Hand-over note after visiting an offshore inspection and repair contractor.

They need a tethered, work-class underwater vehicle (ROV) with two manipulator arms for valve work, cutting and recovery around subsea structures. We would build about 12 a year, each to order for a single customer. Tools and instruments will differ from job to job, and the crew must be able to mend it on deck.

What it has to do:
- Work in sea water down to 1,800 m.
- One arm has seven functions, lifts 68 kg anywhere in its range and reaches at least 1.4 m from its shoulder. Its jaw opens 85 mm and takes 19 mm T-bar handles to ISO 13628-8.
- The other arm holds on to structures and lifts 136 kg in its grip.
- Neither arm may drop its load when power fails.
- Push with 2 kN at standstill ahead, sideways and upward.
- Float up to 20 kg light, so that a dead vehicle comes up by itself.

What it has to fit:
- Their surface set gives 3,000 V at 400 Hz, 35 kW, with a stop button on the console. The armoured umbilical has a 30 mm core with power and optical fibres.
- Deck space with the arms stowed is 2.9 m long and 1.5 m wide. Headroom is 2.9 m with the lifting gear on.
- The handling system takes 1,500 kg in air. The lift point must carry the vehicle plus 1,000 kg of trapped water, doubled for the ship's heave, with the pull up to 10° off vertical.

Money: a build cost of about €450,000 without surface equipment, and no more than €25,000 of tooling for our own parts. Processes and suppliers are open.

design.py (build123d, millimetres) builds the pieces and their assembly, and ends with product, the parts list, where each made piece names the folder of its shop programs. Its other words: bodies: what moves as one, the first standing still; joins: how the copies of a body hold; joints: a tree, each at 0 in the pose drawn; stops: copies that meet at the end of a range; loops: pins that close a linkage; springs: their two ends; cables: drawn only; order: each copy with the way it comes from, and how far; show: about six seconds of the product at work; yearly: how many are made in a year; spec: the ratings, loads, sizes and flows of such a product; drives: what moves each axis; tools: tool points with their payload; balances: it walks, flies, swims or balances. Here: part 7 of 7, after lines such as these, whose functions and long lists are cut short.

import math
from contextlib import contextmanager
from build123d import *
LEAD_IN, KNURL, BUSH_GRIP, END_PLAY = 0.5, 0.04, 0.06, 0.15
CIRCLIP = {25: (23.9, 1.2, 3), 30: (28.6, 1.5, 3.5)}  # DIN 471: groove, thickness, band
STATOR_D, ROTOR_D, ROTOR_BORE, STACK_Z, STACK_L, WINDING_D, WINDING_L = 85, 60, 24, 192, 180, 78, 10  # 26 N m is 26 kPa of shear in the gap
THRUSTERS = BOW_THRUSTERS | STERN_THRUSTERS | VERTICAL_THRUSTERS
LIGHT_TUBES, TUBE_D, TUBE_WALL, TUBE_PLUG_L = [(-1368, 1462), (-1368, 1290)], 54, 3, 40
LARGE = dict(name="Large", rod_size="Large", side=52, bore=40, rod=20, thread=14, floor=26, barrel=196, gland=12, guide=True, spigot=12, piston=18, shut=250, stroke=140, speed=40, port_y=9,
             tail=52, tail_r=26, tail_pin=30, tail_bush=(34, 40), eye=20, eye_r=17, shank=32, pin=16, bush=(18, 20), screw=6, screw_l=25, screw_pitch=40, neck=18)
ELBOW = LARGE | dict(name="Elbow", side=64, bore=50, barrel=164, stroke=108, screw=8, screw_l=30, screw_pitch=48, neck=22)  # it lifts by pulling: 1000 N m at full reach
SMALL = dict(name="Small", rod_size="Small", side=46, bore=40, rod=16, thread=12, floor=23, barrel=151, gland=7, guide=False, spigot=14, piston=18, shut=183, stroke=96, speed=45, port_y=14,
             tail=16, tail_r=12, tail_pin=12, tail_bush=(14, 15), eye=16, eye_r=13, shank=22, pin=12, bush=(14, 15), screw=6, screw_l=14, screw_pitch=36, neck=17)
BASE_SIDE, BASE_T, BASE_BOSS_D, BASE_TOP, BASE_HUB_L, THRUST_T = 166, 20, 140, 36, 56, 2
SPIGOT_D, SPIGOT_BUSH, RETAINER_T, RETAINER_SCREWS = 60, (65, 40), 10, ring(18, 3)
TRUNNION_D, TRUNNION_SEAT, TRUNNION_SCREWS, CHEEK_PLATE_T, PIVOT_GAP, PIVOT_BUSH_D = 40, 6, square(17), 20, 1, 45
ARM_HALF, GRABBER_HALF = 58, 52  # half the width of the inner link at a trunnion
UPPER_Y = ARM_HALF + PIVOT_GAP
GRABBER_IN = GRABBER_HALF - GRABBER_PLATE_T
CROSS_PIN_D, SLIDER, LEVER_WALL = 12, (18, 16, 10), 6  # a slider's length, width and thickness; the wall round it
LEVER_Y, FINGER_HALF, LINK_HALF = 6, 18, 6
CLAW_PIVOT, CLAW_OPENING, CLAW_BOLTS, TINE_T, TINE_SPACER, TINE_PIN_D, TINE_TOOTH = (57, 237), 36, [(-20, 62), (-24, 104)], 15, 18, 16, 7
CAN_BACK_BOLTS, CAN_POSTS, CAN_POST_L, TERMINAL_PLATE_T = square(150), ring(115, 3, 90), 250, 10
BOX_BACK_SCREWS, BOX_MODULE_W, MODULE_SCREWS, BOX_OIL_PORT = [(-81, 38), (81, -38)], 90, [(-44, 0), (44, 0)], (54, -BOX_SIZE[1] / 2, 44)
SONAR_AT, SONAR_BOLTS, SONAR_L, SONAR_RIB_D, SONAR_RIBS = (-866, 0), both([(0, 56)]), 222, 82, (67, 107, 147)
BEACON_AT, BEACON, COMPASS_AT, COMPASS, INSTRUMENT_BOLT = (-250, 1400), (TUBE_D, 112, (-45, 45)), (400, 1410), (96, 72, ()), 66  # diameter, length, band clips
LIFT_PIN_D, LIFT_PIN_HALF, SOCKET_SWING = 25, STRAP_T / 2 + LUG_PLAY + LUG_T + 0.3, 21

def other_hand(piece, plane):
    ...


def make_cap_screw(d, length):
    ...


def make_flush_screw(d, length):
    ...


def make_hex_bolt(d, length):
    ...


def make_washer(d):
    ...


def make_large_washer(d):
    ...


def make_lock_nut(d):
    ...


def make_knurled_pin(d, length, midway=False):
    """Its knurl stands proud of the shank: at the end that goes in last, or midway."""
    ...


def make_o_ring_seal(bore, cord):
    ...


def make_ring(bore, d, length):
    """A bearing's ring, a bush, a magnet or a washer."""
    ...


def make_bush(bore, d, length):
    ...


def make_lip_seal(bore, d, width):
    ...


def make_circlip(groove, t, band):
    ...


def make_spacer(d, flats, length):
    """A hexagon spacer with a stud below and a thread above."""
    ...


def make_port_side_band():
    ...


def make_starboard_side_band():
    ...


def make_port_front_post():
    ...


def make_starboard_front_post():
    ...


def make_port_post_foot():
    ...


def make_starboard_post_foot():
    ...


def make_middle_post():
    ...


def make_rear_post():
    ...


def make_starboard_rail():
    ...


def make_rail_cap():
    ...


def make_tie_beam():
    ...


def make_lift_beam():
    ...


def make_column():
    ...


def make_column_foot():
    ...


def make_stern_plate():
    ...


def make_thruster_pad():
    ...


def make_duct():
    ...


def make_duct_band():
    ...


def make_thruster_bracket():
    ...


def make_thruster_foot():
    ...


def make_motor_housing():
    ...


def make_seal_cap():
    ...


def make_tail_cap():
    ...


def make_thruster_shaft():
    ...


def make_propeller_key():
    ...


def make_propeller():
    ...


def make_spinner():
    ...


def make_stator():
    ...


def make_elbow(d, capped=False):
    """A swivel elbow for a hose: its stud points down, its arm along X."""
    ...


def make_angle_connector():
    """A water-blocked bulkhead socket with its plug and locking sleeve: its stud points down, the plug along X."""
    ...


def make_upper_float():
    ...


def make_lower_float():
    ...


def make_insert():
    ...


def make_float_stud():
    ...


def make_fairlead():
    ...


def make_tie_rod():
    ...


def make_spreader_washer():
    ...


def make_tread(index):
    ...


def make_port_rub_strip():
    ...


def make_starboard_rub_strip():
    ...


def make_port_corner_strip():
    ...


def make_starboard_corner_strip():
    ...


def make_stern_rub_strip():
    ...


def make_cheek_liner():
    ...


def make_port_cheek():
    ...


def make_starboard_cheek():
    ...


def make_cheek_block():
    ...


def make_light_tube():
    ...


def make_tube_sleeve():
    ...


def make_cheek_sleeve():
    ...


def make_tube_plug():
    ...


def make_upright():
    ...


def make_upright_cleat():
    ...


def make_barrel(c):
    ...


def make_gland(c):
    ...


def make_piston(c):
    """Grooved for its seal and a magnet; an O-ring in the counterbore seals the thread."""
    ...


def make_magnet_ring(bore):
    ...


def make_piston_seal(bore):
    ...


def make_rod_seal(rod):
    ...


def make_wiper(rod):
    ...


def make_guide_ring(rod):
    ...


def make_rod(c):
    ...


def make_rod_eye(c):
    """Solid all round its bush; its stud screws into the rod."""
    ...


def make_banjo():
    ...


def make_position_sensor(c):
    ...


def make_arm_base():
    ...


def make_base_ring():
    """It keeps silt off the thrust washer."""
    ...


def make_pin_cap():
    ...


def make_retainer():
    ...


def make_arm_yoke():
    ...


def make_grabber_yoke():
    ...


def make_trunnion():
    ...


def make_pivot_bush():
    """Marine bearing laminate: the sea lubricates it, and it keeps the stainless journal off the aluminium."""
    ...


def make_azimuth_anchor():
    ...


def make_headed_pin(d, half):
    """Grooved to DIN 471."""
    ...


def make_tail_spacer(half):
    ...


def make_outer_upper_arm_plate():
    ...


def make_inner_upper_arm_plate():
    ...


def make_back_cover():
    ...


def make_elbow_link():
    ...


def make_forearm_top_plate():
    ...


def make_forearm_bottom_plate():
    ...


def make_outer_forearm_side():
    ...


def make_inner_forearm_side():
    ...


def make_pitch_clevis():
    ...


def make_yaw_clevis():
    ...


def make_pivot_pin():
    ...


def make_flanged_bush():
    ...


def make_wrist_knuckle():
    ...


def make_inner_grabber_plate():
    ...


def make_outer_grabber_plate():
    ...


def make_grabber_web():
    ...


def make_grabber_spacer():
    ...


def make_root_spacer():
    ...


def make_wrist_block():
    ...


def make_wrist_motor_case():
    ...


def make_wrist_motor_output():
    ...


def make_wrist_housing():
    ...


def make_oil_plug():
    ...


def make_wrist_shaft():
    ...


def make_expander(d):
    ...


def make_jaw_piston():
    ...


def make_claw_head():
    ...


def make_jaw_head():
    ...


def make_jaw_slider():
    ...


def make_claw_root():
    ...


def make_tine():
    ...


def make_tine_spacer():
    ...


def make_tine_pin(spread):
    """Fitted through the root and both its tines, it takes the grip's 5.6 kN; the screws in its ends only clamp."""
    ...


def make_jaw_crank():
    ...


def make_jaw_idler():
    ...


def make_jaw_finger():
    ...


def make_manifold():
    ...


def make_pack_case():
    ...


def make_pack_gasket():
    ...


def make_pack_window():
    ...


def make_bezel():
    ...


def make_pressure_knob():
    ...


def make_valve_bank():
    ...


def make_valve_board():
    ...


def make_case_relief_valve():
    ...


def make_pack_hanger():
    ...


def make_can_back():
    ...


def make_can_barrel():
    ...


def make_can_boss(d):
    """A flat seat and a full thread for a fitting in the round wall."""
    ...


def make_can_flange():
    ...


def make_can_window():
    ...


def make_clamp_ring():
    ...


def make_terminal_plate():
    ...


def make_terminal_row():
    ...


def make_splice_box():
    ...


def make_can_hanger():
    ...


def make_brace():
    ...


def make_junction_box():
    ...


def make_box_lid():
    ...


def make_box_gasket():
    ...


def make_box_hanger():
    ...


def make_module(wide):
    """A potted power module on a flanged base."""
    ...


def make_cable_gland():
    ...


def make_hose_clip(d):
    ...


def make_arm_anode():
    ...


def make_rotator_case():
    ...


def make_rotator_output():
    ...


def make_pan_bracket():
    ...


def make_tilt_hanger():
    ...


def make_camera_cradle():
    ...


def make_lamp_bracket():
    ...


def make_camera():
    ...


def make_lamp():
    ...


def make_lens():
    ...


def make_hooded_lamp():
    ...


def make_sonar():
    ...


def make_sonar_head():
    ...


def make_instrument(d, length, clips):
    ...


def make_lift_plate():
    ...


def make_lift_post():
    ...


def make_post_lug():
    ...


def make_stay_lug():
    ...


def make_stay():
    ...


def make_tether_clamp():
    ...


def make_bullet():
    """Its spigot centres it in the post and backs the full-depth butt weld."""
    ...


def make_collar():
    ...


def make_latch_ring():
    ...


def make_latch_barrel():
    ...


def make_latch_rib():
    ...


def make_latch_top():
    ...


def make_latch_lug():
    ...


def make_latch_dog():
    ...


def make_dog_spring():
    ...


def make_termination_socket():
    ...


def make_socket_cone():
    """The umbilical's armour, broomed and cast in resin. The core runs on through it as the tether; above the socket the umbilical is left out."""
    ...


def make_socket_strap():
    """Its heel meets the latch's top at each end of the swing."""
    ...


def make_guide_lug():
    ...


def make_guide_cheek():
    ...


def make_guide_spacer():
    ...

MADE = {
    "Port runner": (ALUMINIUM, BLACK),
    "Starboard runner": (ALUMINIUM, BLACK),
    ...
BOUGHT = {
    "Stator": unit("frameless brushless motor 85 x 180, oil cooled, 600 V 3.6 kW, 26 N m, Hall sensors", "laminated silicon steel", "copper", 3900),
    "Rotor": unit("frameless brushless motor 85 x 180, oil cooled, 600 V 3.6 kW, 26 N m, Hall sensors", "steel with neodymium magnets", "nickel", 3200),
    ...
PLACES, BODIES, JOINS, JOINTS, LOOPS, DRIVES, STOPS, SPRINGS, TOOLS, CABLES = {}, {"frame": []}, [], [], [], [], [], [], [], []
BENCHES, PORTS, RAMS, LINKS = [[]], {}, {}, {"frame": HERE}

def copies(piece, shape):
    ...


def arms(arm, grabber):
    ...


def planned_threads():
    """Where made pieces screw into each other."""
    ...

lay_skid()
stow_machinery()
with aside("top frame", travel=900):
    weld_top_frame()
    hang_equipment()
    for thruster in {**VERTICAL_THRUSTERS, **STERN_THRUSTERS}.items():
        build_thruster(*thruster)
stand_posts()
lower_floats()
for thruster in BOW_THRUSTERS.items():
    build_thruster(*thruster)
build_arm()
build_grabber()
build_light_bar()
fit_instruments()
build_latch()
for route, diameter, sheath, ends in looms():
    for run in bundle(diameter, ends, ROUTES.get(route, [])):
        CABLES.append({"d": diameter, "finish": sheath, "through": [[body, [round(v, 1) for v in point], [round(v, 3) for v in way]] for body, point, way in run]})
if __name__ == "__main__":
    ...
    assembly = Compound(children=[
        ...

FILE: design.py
        *copies("Tie beam", make_tie_beam()),  # Tie beam
        *copies("Lift beam", make_lift_beam()),  # Lift beam
        *copies("Starboard rail", make_starboard_rail()),  # Starboard rail
        *copies("Stern plate", make_stern_plate()),  # Stern plate
        *copies("Thruster pad", make_thruster_pad()),  # Thruster pad
        *copies("Column", make_column()),  # Column
        *copies("Column foot", make_column_foot()),  # Column foot
        *copies("Can hanger", make_can_hanger()),  # Can hanger
        *copies("Box hanger", make_box_hanger()),  # Box hanger
        *copies("Stay lug", make_stay_lug()),  # Stay lug
        *copies("Rail cap", make_rail_cap()),  # Rail cap
        *copies("Tie rod", make_tie_rod()),  # Tie rod
        *copies("Lock nut M16", make_lock_nut(16)),  # Lock nut M16
        *copies("Lift plate", make_lift_plate()),  # Lift plate
        *copies("Lift post", make_lift_post()),  # Lift post
        *copies("Bullet", make_bullet()),  # Bullet
        *copies("Post lug", make_post_lug()),  # Post lug
        *copies("Cap screw M12x140", make_cap_screw(12, 140)),  # Cap screw M12x140
        *copies("Lock nut M12", make_lock_nut(12)),  # Lock nut M12
        *copies("Stay", make_stay()),  # Stay
        *copies("Hex bolt M16x65", make_hex_bolt(16, 65)),  # Hex bolt M16x65
        *copies("Tether clamp", make_tether_clamp()),  # Tether clamp
        *copies("Hex bolt M10x70", make_hex_bolt(10, 70)),  # Hex bolt M10x70
        *copies("Brace", make_brace()),  # Brace
        *copies("Cap screw M10x60", make_cap_screw(10, 60)),  # Cap screw M10x60
        *copies("Can barrel", make_can_barrel()),  # Can barrel
        *copies("Can back", make_can_back()),  # Can back
        *copies("Can flange", make_can_flange()),  # Can flange
        *copies("Gland boss", make_can_boss(20)),  # Gland boss
        *copies("Valve boss", make_can_boss(12)),  # Valve boss
        *copies("Insulating post", make_spacer(6, 19, CAN_POST_L)),  # Insulating post
        *copies("Terminal plate", make_terminal_plate()),  # Terminal plate
        *copies("Cap screw M6x22", make_cap_screw(6, 22)),  # Cap screw M6x22
        *copies("Terminal row", make_terminal_row()),  # Terminal row
        *copies("Cap screw M5x16", make_cap_screw(5, 16)),  # Cap screw M5x16
        *copies("Splice box", make_splice_box()),  # Splice box
        *copies("O ring seal 305x4", make_o_ring_seal(305, 4)),  # O ring seal 305x4
        *copies("Can window", make_can_window()),  # Can window
        *copies("Clamp ring", make_clamp_ring()),  # Clamp ring
        *copies("Cap screw M12x35", make_cap_screw(12, 35)),  # Cap screw M12x35
        *copies("Cable gland", make_cable_gland()),  # Cable gland
        *copies("Cap screw M12x65", make_cap_screw(12, 65)),  # Cap screw M12x65
        *copies("Manifold", make_manifold()),  # Manifold
        *copies("Valve bank", make_valve_bank()),  # Valve bank
        *copies("O ring seal 5x1.5", make_o_ring_seal(5, 1.5)),  # O ring seal 5x1.5
        *copies("Cap screw M6x20", make_cap_screw(6, 20)),  # Cap screw M6x20
        *copies("Valve board", make_valve_board()),  # Valve board
        *copies("Pack gasket", make_pack_gasket()),  # Pack gasket
        *copies("Pack case", make_pack_case()),  # Pack case
        *copies("Cap screw M6x70", make_cap_screw(6, 70)),  # Cap screw M6x70
        *copies("Pack window", make_pack_window()),  # Pack window
        *copies("O ring seal 11.5x2", make_o_ring_seal(11.5, 2)),  # O ring seal 11.5x2
        *copies("Bezel", make_bezel()),  # Bezel
        *copies("Cap screw M5x25", make_cap_screw(5, 25)),  # Cap screw M5x25
        *copies("Pressure knob", make_pressure_knob()),  # Pressure knob
        *copies("Elbow M20", make_elbow(20)),  # Elbow M20
        *copies("Capped elbow M6", make_elbow(6, capped=True)),  # Capped elbow M6
        *copies("Elbow M6", make_elbow(6)),  # Elbow M6
        *copies("Angle connector", make_angle_connector()),  # Angle connector
        *copies("Oil plug", make_oil_plug()),  # Oil plug
        *copies("Case relief valve", make_case_relief_valve()),  # Case relief valve
        *copies("Pack hanger", make_pack_hanger()),  # Pack hanger
        *copies("Junction box", make_junction_box()),  # Junction box
        *copies("Lamp dimmer", make_module(BOX_MODULE_W)),  # Lamp dimmer
        *copies("Cap screw M5x12", make_cap_screw(5, 12)),  # Cap screw M5x12
        *copies("Box gasket", make_box_gasket()),  # Box gasket
        *copies("Box lid", make_box_lid()),  # Box lid
        *copies("Large washer M6", make_large_washer(6)),  # Large washer M6
        *copies("Instrument hub", make_module(BOX_MODULE_W)),  # Instrument hub
        *copies("Duct band", make_duct_band()),  # Duct band
        *copies("Thruster bracket", make_thruster_bracket()),  # Thruster bracket
        *copies("Thruster foot", make_thruster_foot()),  # Thruster foot
        *copies("Motor housing", make_motor_housing()),  # Motor housing
        *copies("Stator", make_stator()),  # Stator
        *copies("Thruster shaft", make_thruster_shaft()),  # Thruster shaft
        *copies("Rotor", make_ring(ROTOR_BORE, ROTOR_D, STACK_L)),  # Rotor
        *copies("Tail bearing inner ring", make_ring(15, 20.4, 9)),  # Tail bearing inner ring
        *copies("Tail bearing outer ring", make_ring(20.8, 32, 9)),  # Tail bearing outer ring
        *copies("Nose bearing inner ring", make_ring(20, 27, 12)),  # Nose bearing inner ring
        *copies("Nose bearing outer ring", make_ring(27.4, 42, 12)),  # Nose bearing outer ring
        *copies("Shaft circlip", make_circlip(19, 1.2, 2)),  # Shaft circlip
        *copies("Seal cap", make_seal_cap()),  # Seal cap
        *copies("Shaft seal", make_lip_seal(20, 35, 7)),  # Shaft seal
        *copies("O ring seal 46x2", make_o_ring_seal(46, 2)),  # O ring seal 46x2
        *copies("Tail cap", make_tail_cap()),  # Tail cap
        *copies("O ring seal 80.5x2.5", make_o_ring_seal(80.5, 2.5)),  # O ring seal 80.5x2.5
        *copies("Propeller key", make_propeller_key()),  # Propeller key
        *copies("Cap screw M8x20", make_cap_screw(8, 20)),  # Cap screw M8x20
        *copies("Propeller", make_propeller()),  # Propeller
        *copies("Spinner", make_spinner()),  # Spinner
        *copies("Cap screw M6x40", make_cap_screw(6, 40)),  # Cap screw M6x40
        *copies("Duct", make_duct()),  # Duct
        *copies("Cap screw M8x16", make_cap_screw(8, 16)),  # Cap screw M8x16
        *copies("Cap screw M10x22", make_cap_screw(10, 22)),  # Cap screw M10x22
        *copies("Port front post", make_port_front_post()),  # Port front post
        *copies("Port post foot", make_port_post_foot()),  # Port post foot
        *copies("Lock nut M10", make_lock_nut(10)),  # Lock nut M10
        *copies("Middle post", make_middle_post()),  # Middle post
        *copies("Hex bolt M16x55", make_hex_bolt(16, 55)),  # Hex bolt M16x55
        *copies("Rear post", make_rear_post()),  # Rear post
        *copies("Port side band", make_port_side_band()),  # Port side band
        *copies("Starboard front post", make_starboard_front_post()),  # Starboard front post
        *copies("Starboard post foot", make_starboard_post_foot()),  # Starboard post foot
        *copies("Starboard side band", make_starboard_side_band()),  # Starboard side band
        *copies("Upper float", make_upper_float()),  # Upper float
        *copies("Insert", make_insert()),  # Insert
        *copies("Float stud", make_float_stud()),  # Float stud
        *copies("Fairlead", make_fairlead()),  # Fairlead
        *copies("Lower float", make_lower_float()),  # Lower float
        *copies("Front tread", make_tread(0)),  # Front tread
        *copies("Middle tread", make_tread(1)),  # Middle tread
        *copies("Rear tread", make_tread(2)),  # Rear tread
        *copies("Spreader washer", make_spreader_washer()),  # Spreader washer
        *copies("Arm base", make_arm_base()),  # Arm base
        *copies("Bush 60", make_bush(SPIGOT_D, *SPIGOT_BUSH)),  # Bush 60
        *copies("Thrust washer", make_ring(60.5, 90, THRUST_T)),  # Thrust washer
        *copies("Base ring", make_base_ring()),  # Base ring
        *copies("Washer M12", make_washer(12)),  # Washer M12
        *copies("Arm yoke", make_arm_yoke()),  # Arm yoke
        *copies("Large barrel", make_barrel(LARGE)),  # Large barrel
        *copies("Bush 30", make_bush(30, *LARGE["tail_bush"])),  # Bush 30
        *copies("Large rod", make_rod(LARGE)),  # Large rod
        *copies("O ring seal 11x2", make_o_ring_seal(11, 2)),  # O ring seal 11x2
        *copies("Large piston", make_piston(LARGE)),  # Large piston
        *copies("Magnet ring 40", make_magnet_ring(LARGE["bore"])),  # Magnet ring 40
        *copies("Piston seal 40", make_piston_seal(LARGE["bore"])),  # Piston seal 40
        *copies("Large gland", make_gland(LARGE)),  # Large gland
        *copies("O ring seal 36.5x2.5", make_o_ring_seal(36.5, 2.5)),  # O ring seal 36.5x2.5
        *copies("Guide ring", make_guide_ring(LARGE["rod"])),  # Guide ring
        *copies("Rod seal 20", make_rod_seal(LARGE["rod"])),  # Rod seal 20
        *copies("Wiper 20", make_wiper(LARGE["rod"])),  # Wiper 20
        *copies("Cap screw M6x25", make_cap_screw(6, 25)),  # Cap screw M6x25
        *copies("Large rod eye", make_rod_eye(LARGE)),  # Large rod eye
        *copies("Bush 16", make_bush(16.04, *LARGE["bush"])),  # Bush 16
        *copies("Banjo", make_banjo()),  # Banjo
        *copies("Position sensor 140", make_position_sensor(LARGE)),  # Position sensor 140
        *copies("Knurled pin 16x40", make_knurled_pin(16, 40)),  # Knurled pin 16x40
        *copies("Retainer", make_retainer()),  # Retainer
        *copies("Flush screw M8x25", make_flush_screw(8, 25)),  # Flush screw M8x25
        *copies("Azimuth anchor", make_azimuth_anchor()),  # Azimuth anchor
        *copies("Short tail pin", make_headed_pin(LARGE["tail_pin"], GRABBER_HALF + END_PLAY)),  # Short tail pin
        *copies("Circlip 30", make_circlip(*CIRCLIP[30])),  # Circlip 30
        *copies("Cap screw M12x50", make_cap_screw(12, 50)),  # Cap screw M12x50
        *copies("Elbow link", make_elbow_link()),  # Elbow link
        *copies("Flanged bush", make_flanged_bush()),  # Flanged bush
        *copies("Pitch clevis", make_pitch_clevis()),  # Pitch clevis
        *copies("Small barrel", make_barrel(SMALL)),  # Small barrel
        *copies("Bush 12", make_bush(12.04, *SMALL["bush"])),  # Bush 12
        *copies("Small rod", make_rod(SMALL)),  # Small rod
        *copies("O ring seal 9x2", make_o_ring_seal(9, 2)),  # O ring seal 9x2
        *copies("Small piston", make_piston(SMALL)),  # Small piston
        *copies("Small gland", make_gland(SMALL)),  # Small gland
        *copies("Rod seal 16", make_rod_seal(SMALL["rod"])),  # Rod seal 16
        *copies("Wiper 16", make_wiper(SMALL["rod"])),  # Wiper 16
        *copies("Cap screw M6x14", make_cap_screw(6, 14)),  # Cap screw M6x14
        *copies("Small rod eye", make_rod_eye(SMALL)),  # Small rod eye
        *copies("Position sensor 96", make_position_sensor(SMALL)),  # Position sensor 96
        *copies("Wrist knuckle", make_wrist_knuckle()),  # Wrist knuckle
        *copies("Wrist housing", make_wrist_housing()),  # Wrist housing
        *copies("Wrist bearing inner ring", make_ring(60, 66, 10)),  # Wrist bearing inner ring
        *copies("Wrist bearing outer ring", make_ring(66.4, 78, 10)),  # Wrist bearing outer ring
        *copies("Wrist seal", make_lip_seal(70, 90, 10)),  # Wrist seal
        *copies("Wrist shaft", make_wrist_shaft()),  # Wrist shaft
        *copies("Expander", make_expander(4)),  # Expander
        *copies("Large expander", make_expander(6)),  # Large expander
        *copies("Wrist circlip", make_circlip(57, 2, 4.4)),  # Wrist circlip
        *copies("Wrist motor case", make_wrist_motor_case()),  # Wrist motor case
        *copies("Wrist motor output", make_wrist_motor_output()),  # Wrist motor output
        *copies("O ring seal 75.5x2.5", make_o_ring_seal(75.5, 2.5)),  # O ring seal 75.5x2.5
        *copies("O ring seal 9x1.5", make_o_ring_seal(9, 1.5)),  # O ring seal 9x1.5
        *copies("Jaw piston", make_jaw_piston()),  # Jaw piston
        *copies("Jaw head", make_jaw_head()),  # Jaw head
        *copies("O ring seal 35.5x2.5", make_o_ring_seal(35.5, 2.5)),  # O ring seal 35.5x2.5
        *copies("Jaw crank", make_jaw_crank()),  # Jaw crank
        *copies("Jaw slider", make_jaw_slider()),  # Jaw slider
        *copies("Cross pin", make_knurled_pin(CROSS_PIN_D, 2 * (LEVER_Y + SLIDER[2]), midway=True)),  # Cross pin
        *copies("Jaw idler", make_jaw_idler()),  # Jaw idler
        *copies("Jaw finger", make_jaw_finger()),  # Jaw finger
        *copies("Knurled pin 10x70", make_knurled_pin(10, 70)),  # Knurled pin 10x70
        *copies("Knurled pin 10x36", make_knurled_pin(10, 36)),  # Knurled pin 10x36
        *copies("Cap screw M6x45", make_cap_screw(6, 45)),  # Cap screw M6x45
        *copies("Knurled pin 12x40", make_knurled_pin(12, 40)),  # Knurled pin 12x40
        *copies("Outer forearm side", make_outer_forearm_side()),  # Outer forearm side
        *copies("Yaw clevis", make_yaw_clevis()),  # Yaw clevis
        *copies("Inner forearm side", make_inner_forearm_side()),  # Inner forearm side
        *copies("Knurled pin 12x120", make_knurled_pin(12, 120)),  # Knurled pin 12x120
        *copies("Pivot pin", make_pivot_pin()),  # Pivot pin
        *copies("Flush screw M4x16", make_flush_screw(4, 16)),  # Flush screw M4x16
        *copies("Forearm bottom plate", make_forearm_bottom_plate()),  # Forearm bottom plate
        *copies("Arm anode", make_arm_anode()),  # Arm anode
        *copies("Hex bolt M6x16", make_hex_bolt(6, 16)),  # Hex bolt M6x16

        *copies("Forearm top plate", make_forearm_top_plate()),  # Forearm top plate
        *copies("Knurled pin 12x55", make_knurled_pin(12, 55)),  # Knurled pin 12x55
        *copies("Flush screw M6x10", make_flush_screw(6, 10)),  # Flush screw M6x10
        *copies("Elbow barrel", make_barrel(ELBOW)),  # Elbow barrel
        *copies("Elbow piston", make_piston(ELBOW)),  # Elbow piston
        *copies("Magnet ring 50", make_magnet_ring(ELBOW["bore"])),  # Magnet ring 50
        *copies("Piston seal 50", make_piston_seal(ELBOW["bore"])),  # Piston seal 50
        *copies("Elbow gland", make_gland(ELBOW)),  # Elbow gland
        *copies("O ring seal 46.5x2.5", make_o_ring_seal(46.5, 2.5)),  # O ring seal 46.5x2.5
        *copies("Cap screw M8x30", make_cap_screw(8, 30)),  # Cap screw M8x30
        *copies("Position sensor 108", make_position_sensor(ELBOW)),  # Position sensor 108
        *copies("Knurled pin 16x60", make_knurled_pin(16, 60)),  # Knurled pin 16x60
        *copies("Arm tail spacer", make_tail_spacer(UPPER_Y)),  # Arm tail spacer
        *copies("Back cover", make_back_cover()),  # Back cover
        *copies("Outer upper arm plate", make_outer_upper_arm_plate()),  # Outer upper arm plate
        *copies("Pivot bush", make_pivot_bush()),  # Pivot bush
        *copies("Inner upper arm plate", make_inner_upper_arm_plate()),  # Inner upper arm plate
        *copies("Flush screw M8x30", make_flush_screw(8, 30)),  # Flush screw M8x30
        *copies("Long tail pin", make_headed_pin(LARGE["tail_pin"], UPPER_Y + CHEEK_PLATE_T + END_PLAY)),  # Long tail pin
        *copies("Trunnion", make_trunnion()),  # Trunnion
        *copies("Cap screw M6x35", make_cap_screw(6, 35)),  # Cap screw M6x35
        *copies("Grabber yoke", make_grabber_yoke()),  # Grabber yoke
        *copies("Wrist block", make_wrist_block()),  # Wrist block
        *copies("Claw head", make_claw_head()),  # Claw head
        *copies("Claw root", make_claw_root()),  # Claw root
        *copies("Pin cap", make_pin_cap()),  # Pin cap
        *copies("Short tine pin", make_tine_pin(0)),  # Short tine pin
        *copies("Tine", make_tine()),  # Tine
        *copies("Large washer M8", make_large_washer(8)),  # Large washer M8
        *copies("Hex bolt M8x16", make_hex_bolt(8, 16)),  # Hex bolt M8x16
        *copies("Long tine pin", make_tine_pin(TINE_SPACER)),  # Long tine pin
        *copies("Tine spacer", make_tine_spacer()),  # Tine spacer
        *copies("Inner grabber plate", make_inner_grabber_plate()),  # Inner grabber plate
        *copies("Grabber web", make_grabber_web()),  # Grabber web
        *copies("Grabber spacer", make_grabber_spacer()),  # Grabber spacer
        *copies("Root spacer", make_root_spacer()),  # Root spacer
        *copies("Outer grabber plate", make_outer_grabber_plate()),  # Outer grabber plate
        *copies("Flush screw M10x30", make_flush_screw(10, 30)),  # Flush screw M10x30
        *copies("Grabber tail spacer", make_tail_spacer(GRABBER_IN)),  # Grabber tail spacer
        *copies("Beacon", make_instrument(*BEACON)),  # Beacon
        *copies("Band clip", make_hose_clip(TUBE_D)),  # Band clip
        *copies("Compass", make_instrument(*COMPASS)),  # Compass
        *copies("Stern rub strip", make_stern_rub_strip()),  # Stern rub strip
        *copies("Flush screw M8x45", make_flush_screw(8, 45)),  # Flush screw M8x45
        *copies("Port rub strip", make_port_rub_strip()),  # Port rub strip
        *copies("Port corner strip", make_port_corner_strip()),  # Port corner strip
        *copies("Cheek block", make_cheek_block()),  # Cheek block
        *copies("Cap screw M8x80", make_cap_screw(8, 80)),  # Cap screw M8x80
        *copies("Upright cleat", make_upright_cleat()),  # Upright cleat
        *copies("Starboard rub strip", make_starboard_rub_strip()),  # Starboard rub strip
        *copies("Starboard corner strip", make_starboard_corner_strip()),  # Starboard corner strip
        *copies("Upright", make_upright()),  # Upright
        *copies("Cap screw M8x110", make_cap_screw(8, 110)),  # Cap screw M8x110
        *copies("Lock nut M8", make_lock_nut(8)),  # Lock nut M8
        *copies("Light tube", make_light_tube()),  # Light tube
        *copies("Tube plug", make_tube_plug()),  # Tube plug
        *copies("Tube sleeve", make_tube_sleeve()),  # Tube sleeve
        *copies("Cap screw M10x80", make_cap_screw(10, 80)),  # Cap screw M10x80
        *copies("Cheek liner", make_cheek_liner()),  # Cheek liner
        *copies("Port cheek", make_port_cheek()),  # Port cheek
        *copies("Cheek sleeve", make_cheek_sleeve()),  # Cheek sleeve
        *copies("Washer M8", make_washer(8)),  # Washer M8
        *copies("Hex bolt M8x110", make_hex_bolt(8, 110)),  # Hex bolt M8x110
        *copies("Starboard cheek", make_starboard_cheek()),  # Starboard cheek
        *copies("Pan bracket", make_pan_bracket()),  # Pan bracket
        *copies("Rotator case", make_rotator_case()),  # Rotator case
        *copies("Rotator output", make_rotator_output()),  # Rotator output
        *copies("Tilt hanger", make_tilt_hanger()),  # Tilt hanger
        *copies("Cap screw M5x14", make_cap_screw(5, 14)),  # Cap screw M5x14
        *copies("Flush screw M6x16", make_flush_screw(6, 16)),  # Flush screw M6x16
        *copies("Camera cradle", make_camera_cradle()),  # Camera cradle
        *copies("Camera", make_camera()),  # Camera
        *copies("Camera port", make_lens()),  # Camera port
        *copies("Port hooded lamp", other_hand(make_hooded_lamp(), Plane.XZ)),  # Port hooded lamp
        *copies("Starboard hooded lamp", make_hooded_lamp()),  # Starboard hooded lamp
        *copies("Lamp bracket", make_lamp_bracket()),  # Lamp bracket
        *copies("Lamp", make_lamp()),  # Lamp
        *copies("Lamp lens", make_lens()),  # Lamp lens
        *copies("Sonar", make_sonar()),  # Sonar
        *copies("Sonar head", make_sonar_head()),  # Sonar head
        *copies("Sonar clip", make_hose_clip(SONAR_RIB_D)),  # Sonar clip
        *copies("Latch ring", make_latch_ring()),  # Latch ring
        *copies("Latch barrel", make_latch_barrel()),  # Latch barrel
        *copies("Latch rib", make_latch_rib()),  # Latch rib
        *copies("Latch top", make_latch_top()),  # Latch top
        *copies("Latch lug", make_latch_lug()),  # Latch lug
        *copies("Guide lug", make_guide_lug()),  # Guide lug
        *copies("Collar", make_collar()),  # Collar
        *copies("Hex bolt M10x40", make_hex_bolt(10, 40)),  # Hex bolt M10x40
        *copies("Latch dog", make_latch_dog()),  # Latch dog
        *copies("Dog spring", make_dog_spring()),  # Dog spring
        *copies("Knurled pin 12x70", make_knurled_pin(12, 70)),  # Knurled pin 12x70
        *copies("Hex bolt M16x120", make_hex_bolt(16, 120)),  # Hex bolt M16x120
        *copies("Hex bolt M12x120", make_hex_bolt(12, 120)),  # Hex bolt M12x120
        *copies("Guide cheek", make_guide_cheek()),  # Guide cheek
        *copies("Guide spacer", make_guide_spacer()),  # Guide spacer
        *copies("Hex bolt M8x80", make_hex_bolt(8, 80)),  # Hex bolt M8x80
        *copies("Termination socket", make_termination_socket()),  # Termination socket
        *copies("Socket strap", make_socket_strap()),  # Socket strap
        *copies("Socket cone", make_socket_cone()),  # Socket cone
        *copies("Lift pin", make_headed_pin(LIFT_PIN_D, LIFT_PIN_HALF)),  # Lift pin
        *copies("Circlip 25", make_circlip(*CIRCLIP[25])),  # Circlip 25
    ])

product = {
    "name": "Work-class ROV with two manipulator arms",
    "yearly": 12,
    "pieces": {**{name: {"folder": name.lower().replace(" ", "_"), "material": material, "finish": finish, **planned_threads().get(name, {})} for name, (material, finish) in MADE.items()}, **BOUGHT},
    "bodies": BODIES,
    "joins": JOINS,
    "joints": JOINTS,
    "stops": STOPS,
    "loops": LOOPS,
    "springs": SPRINGS,
    "drives": DRIVES,
    "tools": TOOLS,
    # Supply rails
    #   3000 V 400 Hz, 8 A: surface supply, tether, fused terminals in the can; on to the pump motor (15 kW) and the transformer rectifier (20 kW).
    #   600 V DC, 33 A: transformer rectifier, "direct current" cable, the pod's 60 A power connector, "pod bus", fuse block; from there a 16 A fuse and a lead
    #     to each of seven thruster drives (5.5 A, 12 A peak) and to the converter. The control board keeps their sum under 15 kW; 2 kN of surge and of heave at once take 14 with the converter.
    #   24 V DC, 33 A: converter; control board (0.3 A), both valve boards (5.7 A, 8 A fuse, "pack feed"), lamp dimmer (14 A), instrument hub (4.1 A, 5 A fuse).
    #   207 bar, 38 l/min: reservoir, "suction", strainer, pump, relief block, filter, both valve packs. "return", "relief" and "case drain" lead back to the reservoir.
    #   Earth: the tether's earth core, the can's earth terminal and stud; on by a core of each feed to transformer, pump motor, the pod's stud and each stator.
    #     Can, pod, five thrusters and anodes sit on bare faces of the frame, and a wire bonds each bow thruster to it; the arms' links have anodes of their own.
    #   0.7 bar over the sea, one compensator each: valve packs and junction boxes (7 l); can (22 l); thrusters (3 l); transformer and pump motor (24 l).
    # Loads and sensors
    #   Each thruster: its own drive; phases and Hall sensors by the two cables of its "drive" route.
    #   Each cylinder, wrist motor and jaw: one valve of its pack, switched by the valve board; two hoses, and a drain from each wrist. Pilot checks hold it with the pump off.
    #   Five piston sensors: CAN, in a chain from their connector on the starboard pack. Wrist spins, jaws and the grabber are run by eye.
    #   Pan and tilt, with their brakes and encoders: instrument hub, "rotators". Four lamps: lamp dimmer, on CAN from the control board's "lamps" plug.
    #   Three cameras, sonar, beacon, compass: instrument hub; its Ethernet goes by the second "instrument box feed" cable and "pod video" to the multiplexer and the tether's fibre.
    #   Stop: the button is at the surface and cuts the 3000 V. The drives have torque only while the control board feeds their enable line; a leak, a lost link or a reset ends that.
    "cables": CABLES,
    "order": BENCHES[0],
    "balances": True,
    "show": [
        {"move": {**arms((0, 15, 0, 0, 0, 0, 0), (0, -20, 0, 0)), **{f"{name} thruster": 360 for name in THRUSTERS}, "camera tilt": -20}, "seconds": 1.2},
        {"move": {**arms((0, 10, 75, 0, 15, 0, 0), (0, -50, 0, 30)), "camera pan": -20}, "light": True, "seconds": 1.6},
        {"move": {**arms((18, -20, 112, -18, 25, 0, 22), (-8, -50, 90, 30)), "camera pan": 10}, "seconds": 1.4},
        {"move": arms((18, -20, 112, -18, 25, 0, 2), (-8, -50, 90, 4)), "seconds": 0.9},
        {"move": arms((-15, -8, 92, 10, 10, 180, 2), (-8, -45, 90, 4)), "seconds": 1.3},
    ],
    "spec": {"grams": 1180000, "volts": 3000, "watts": 35000},
}
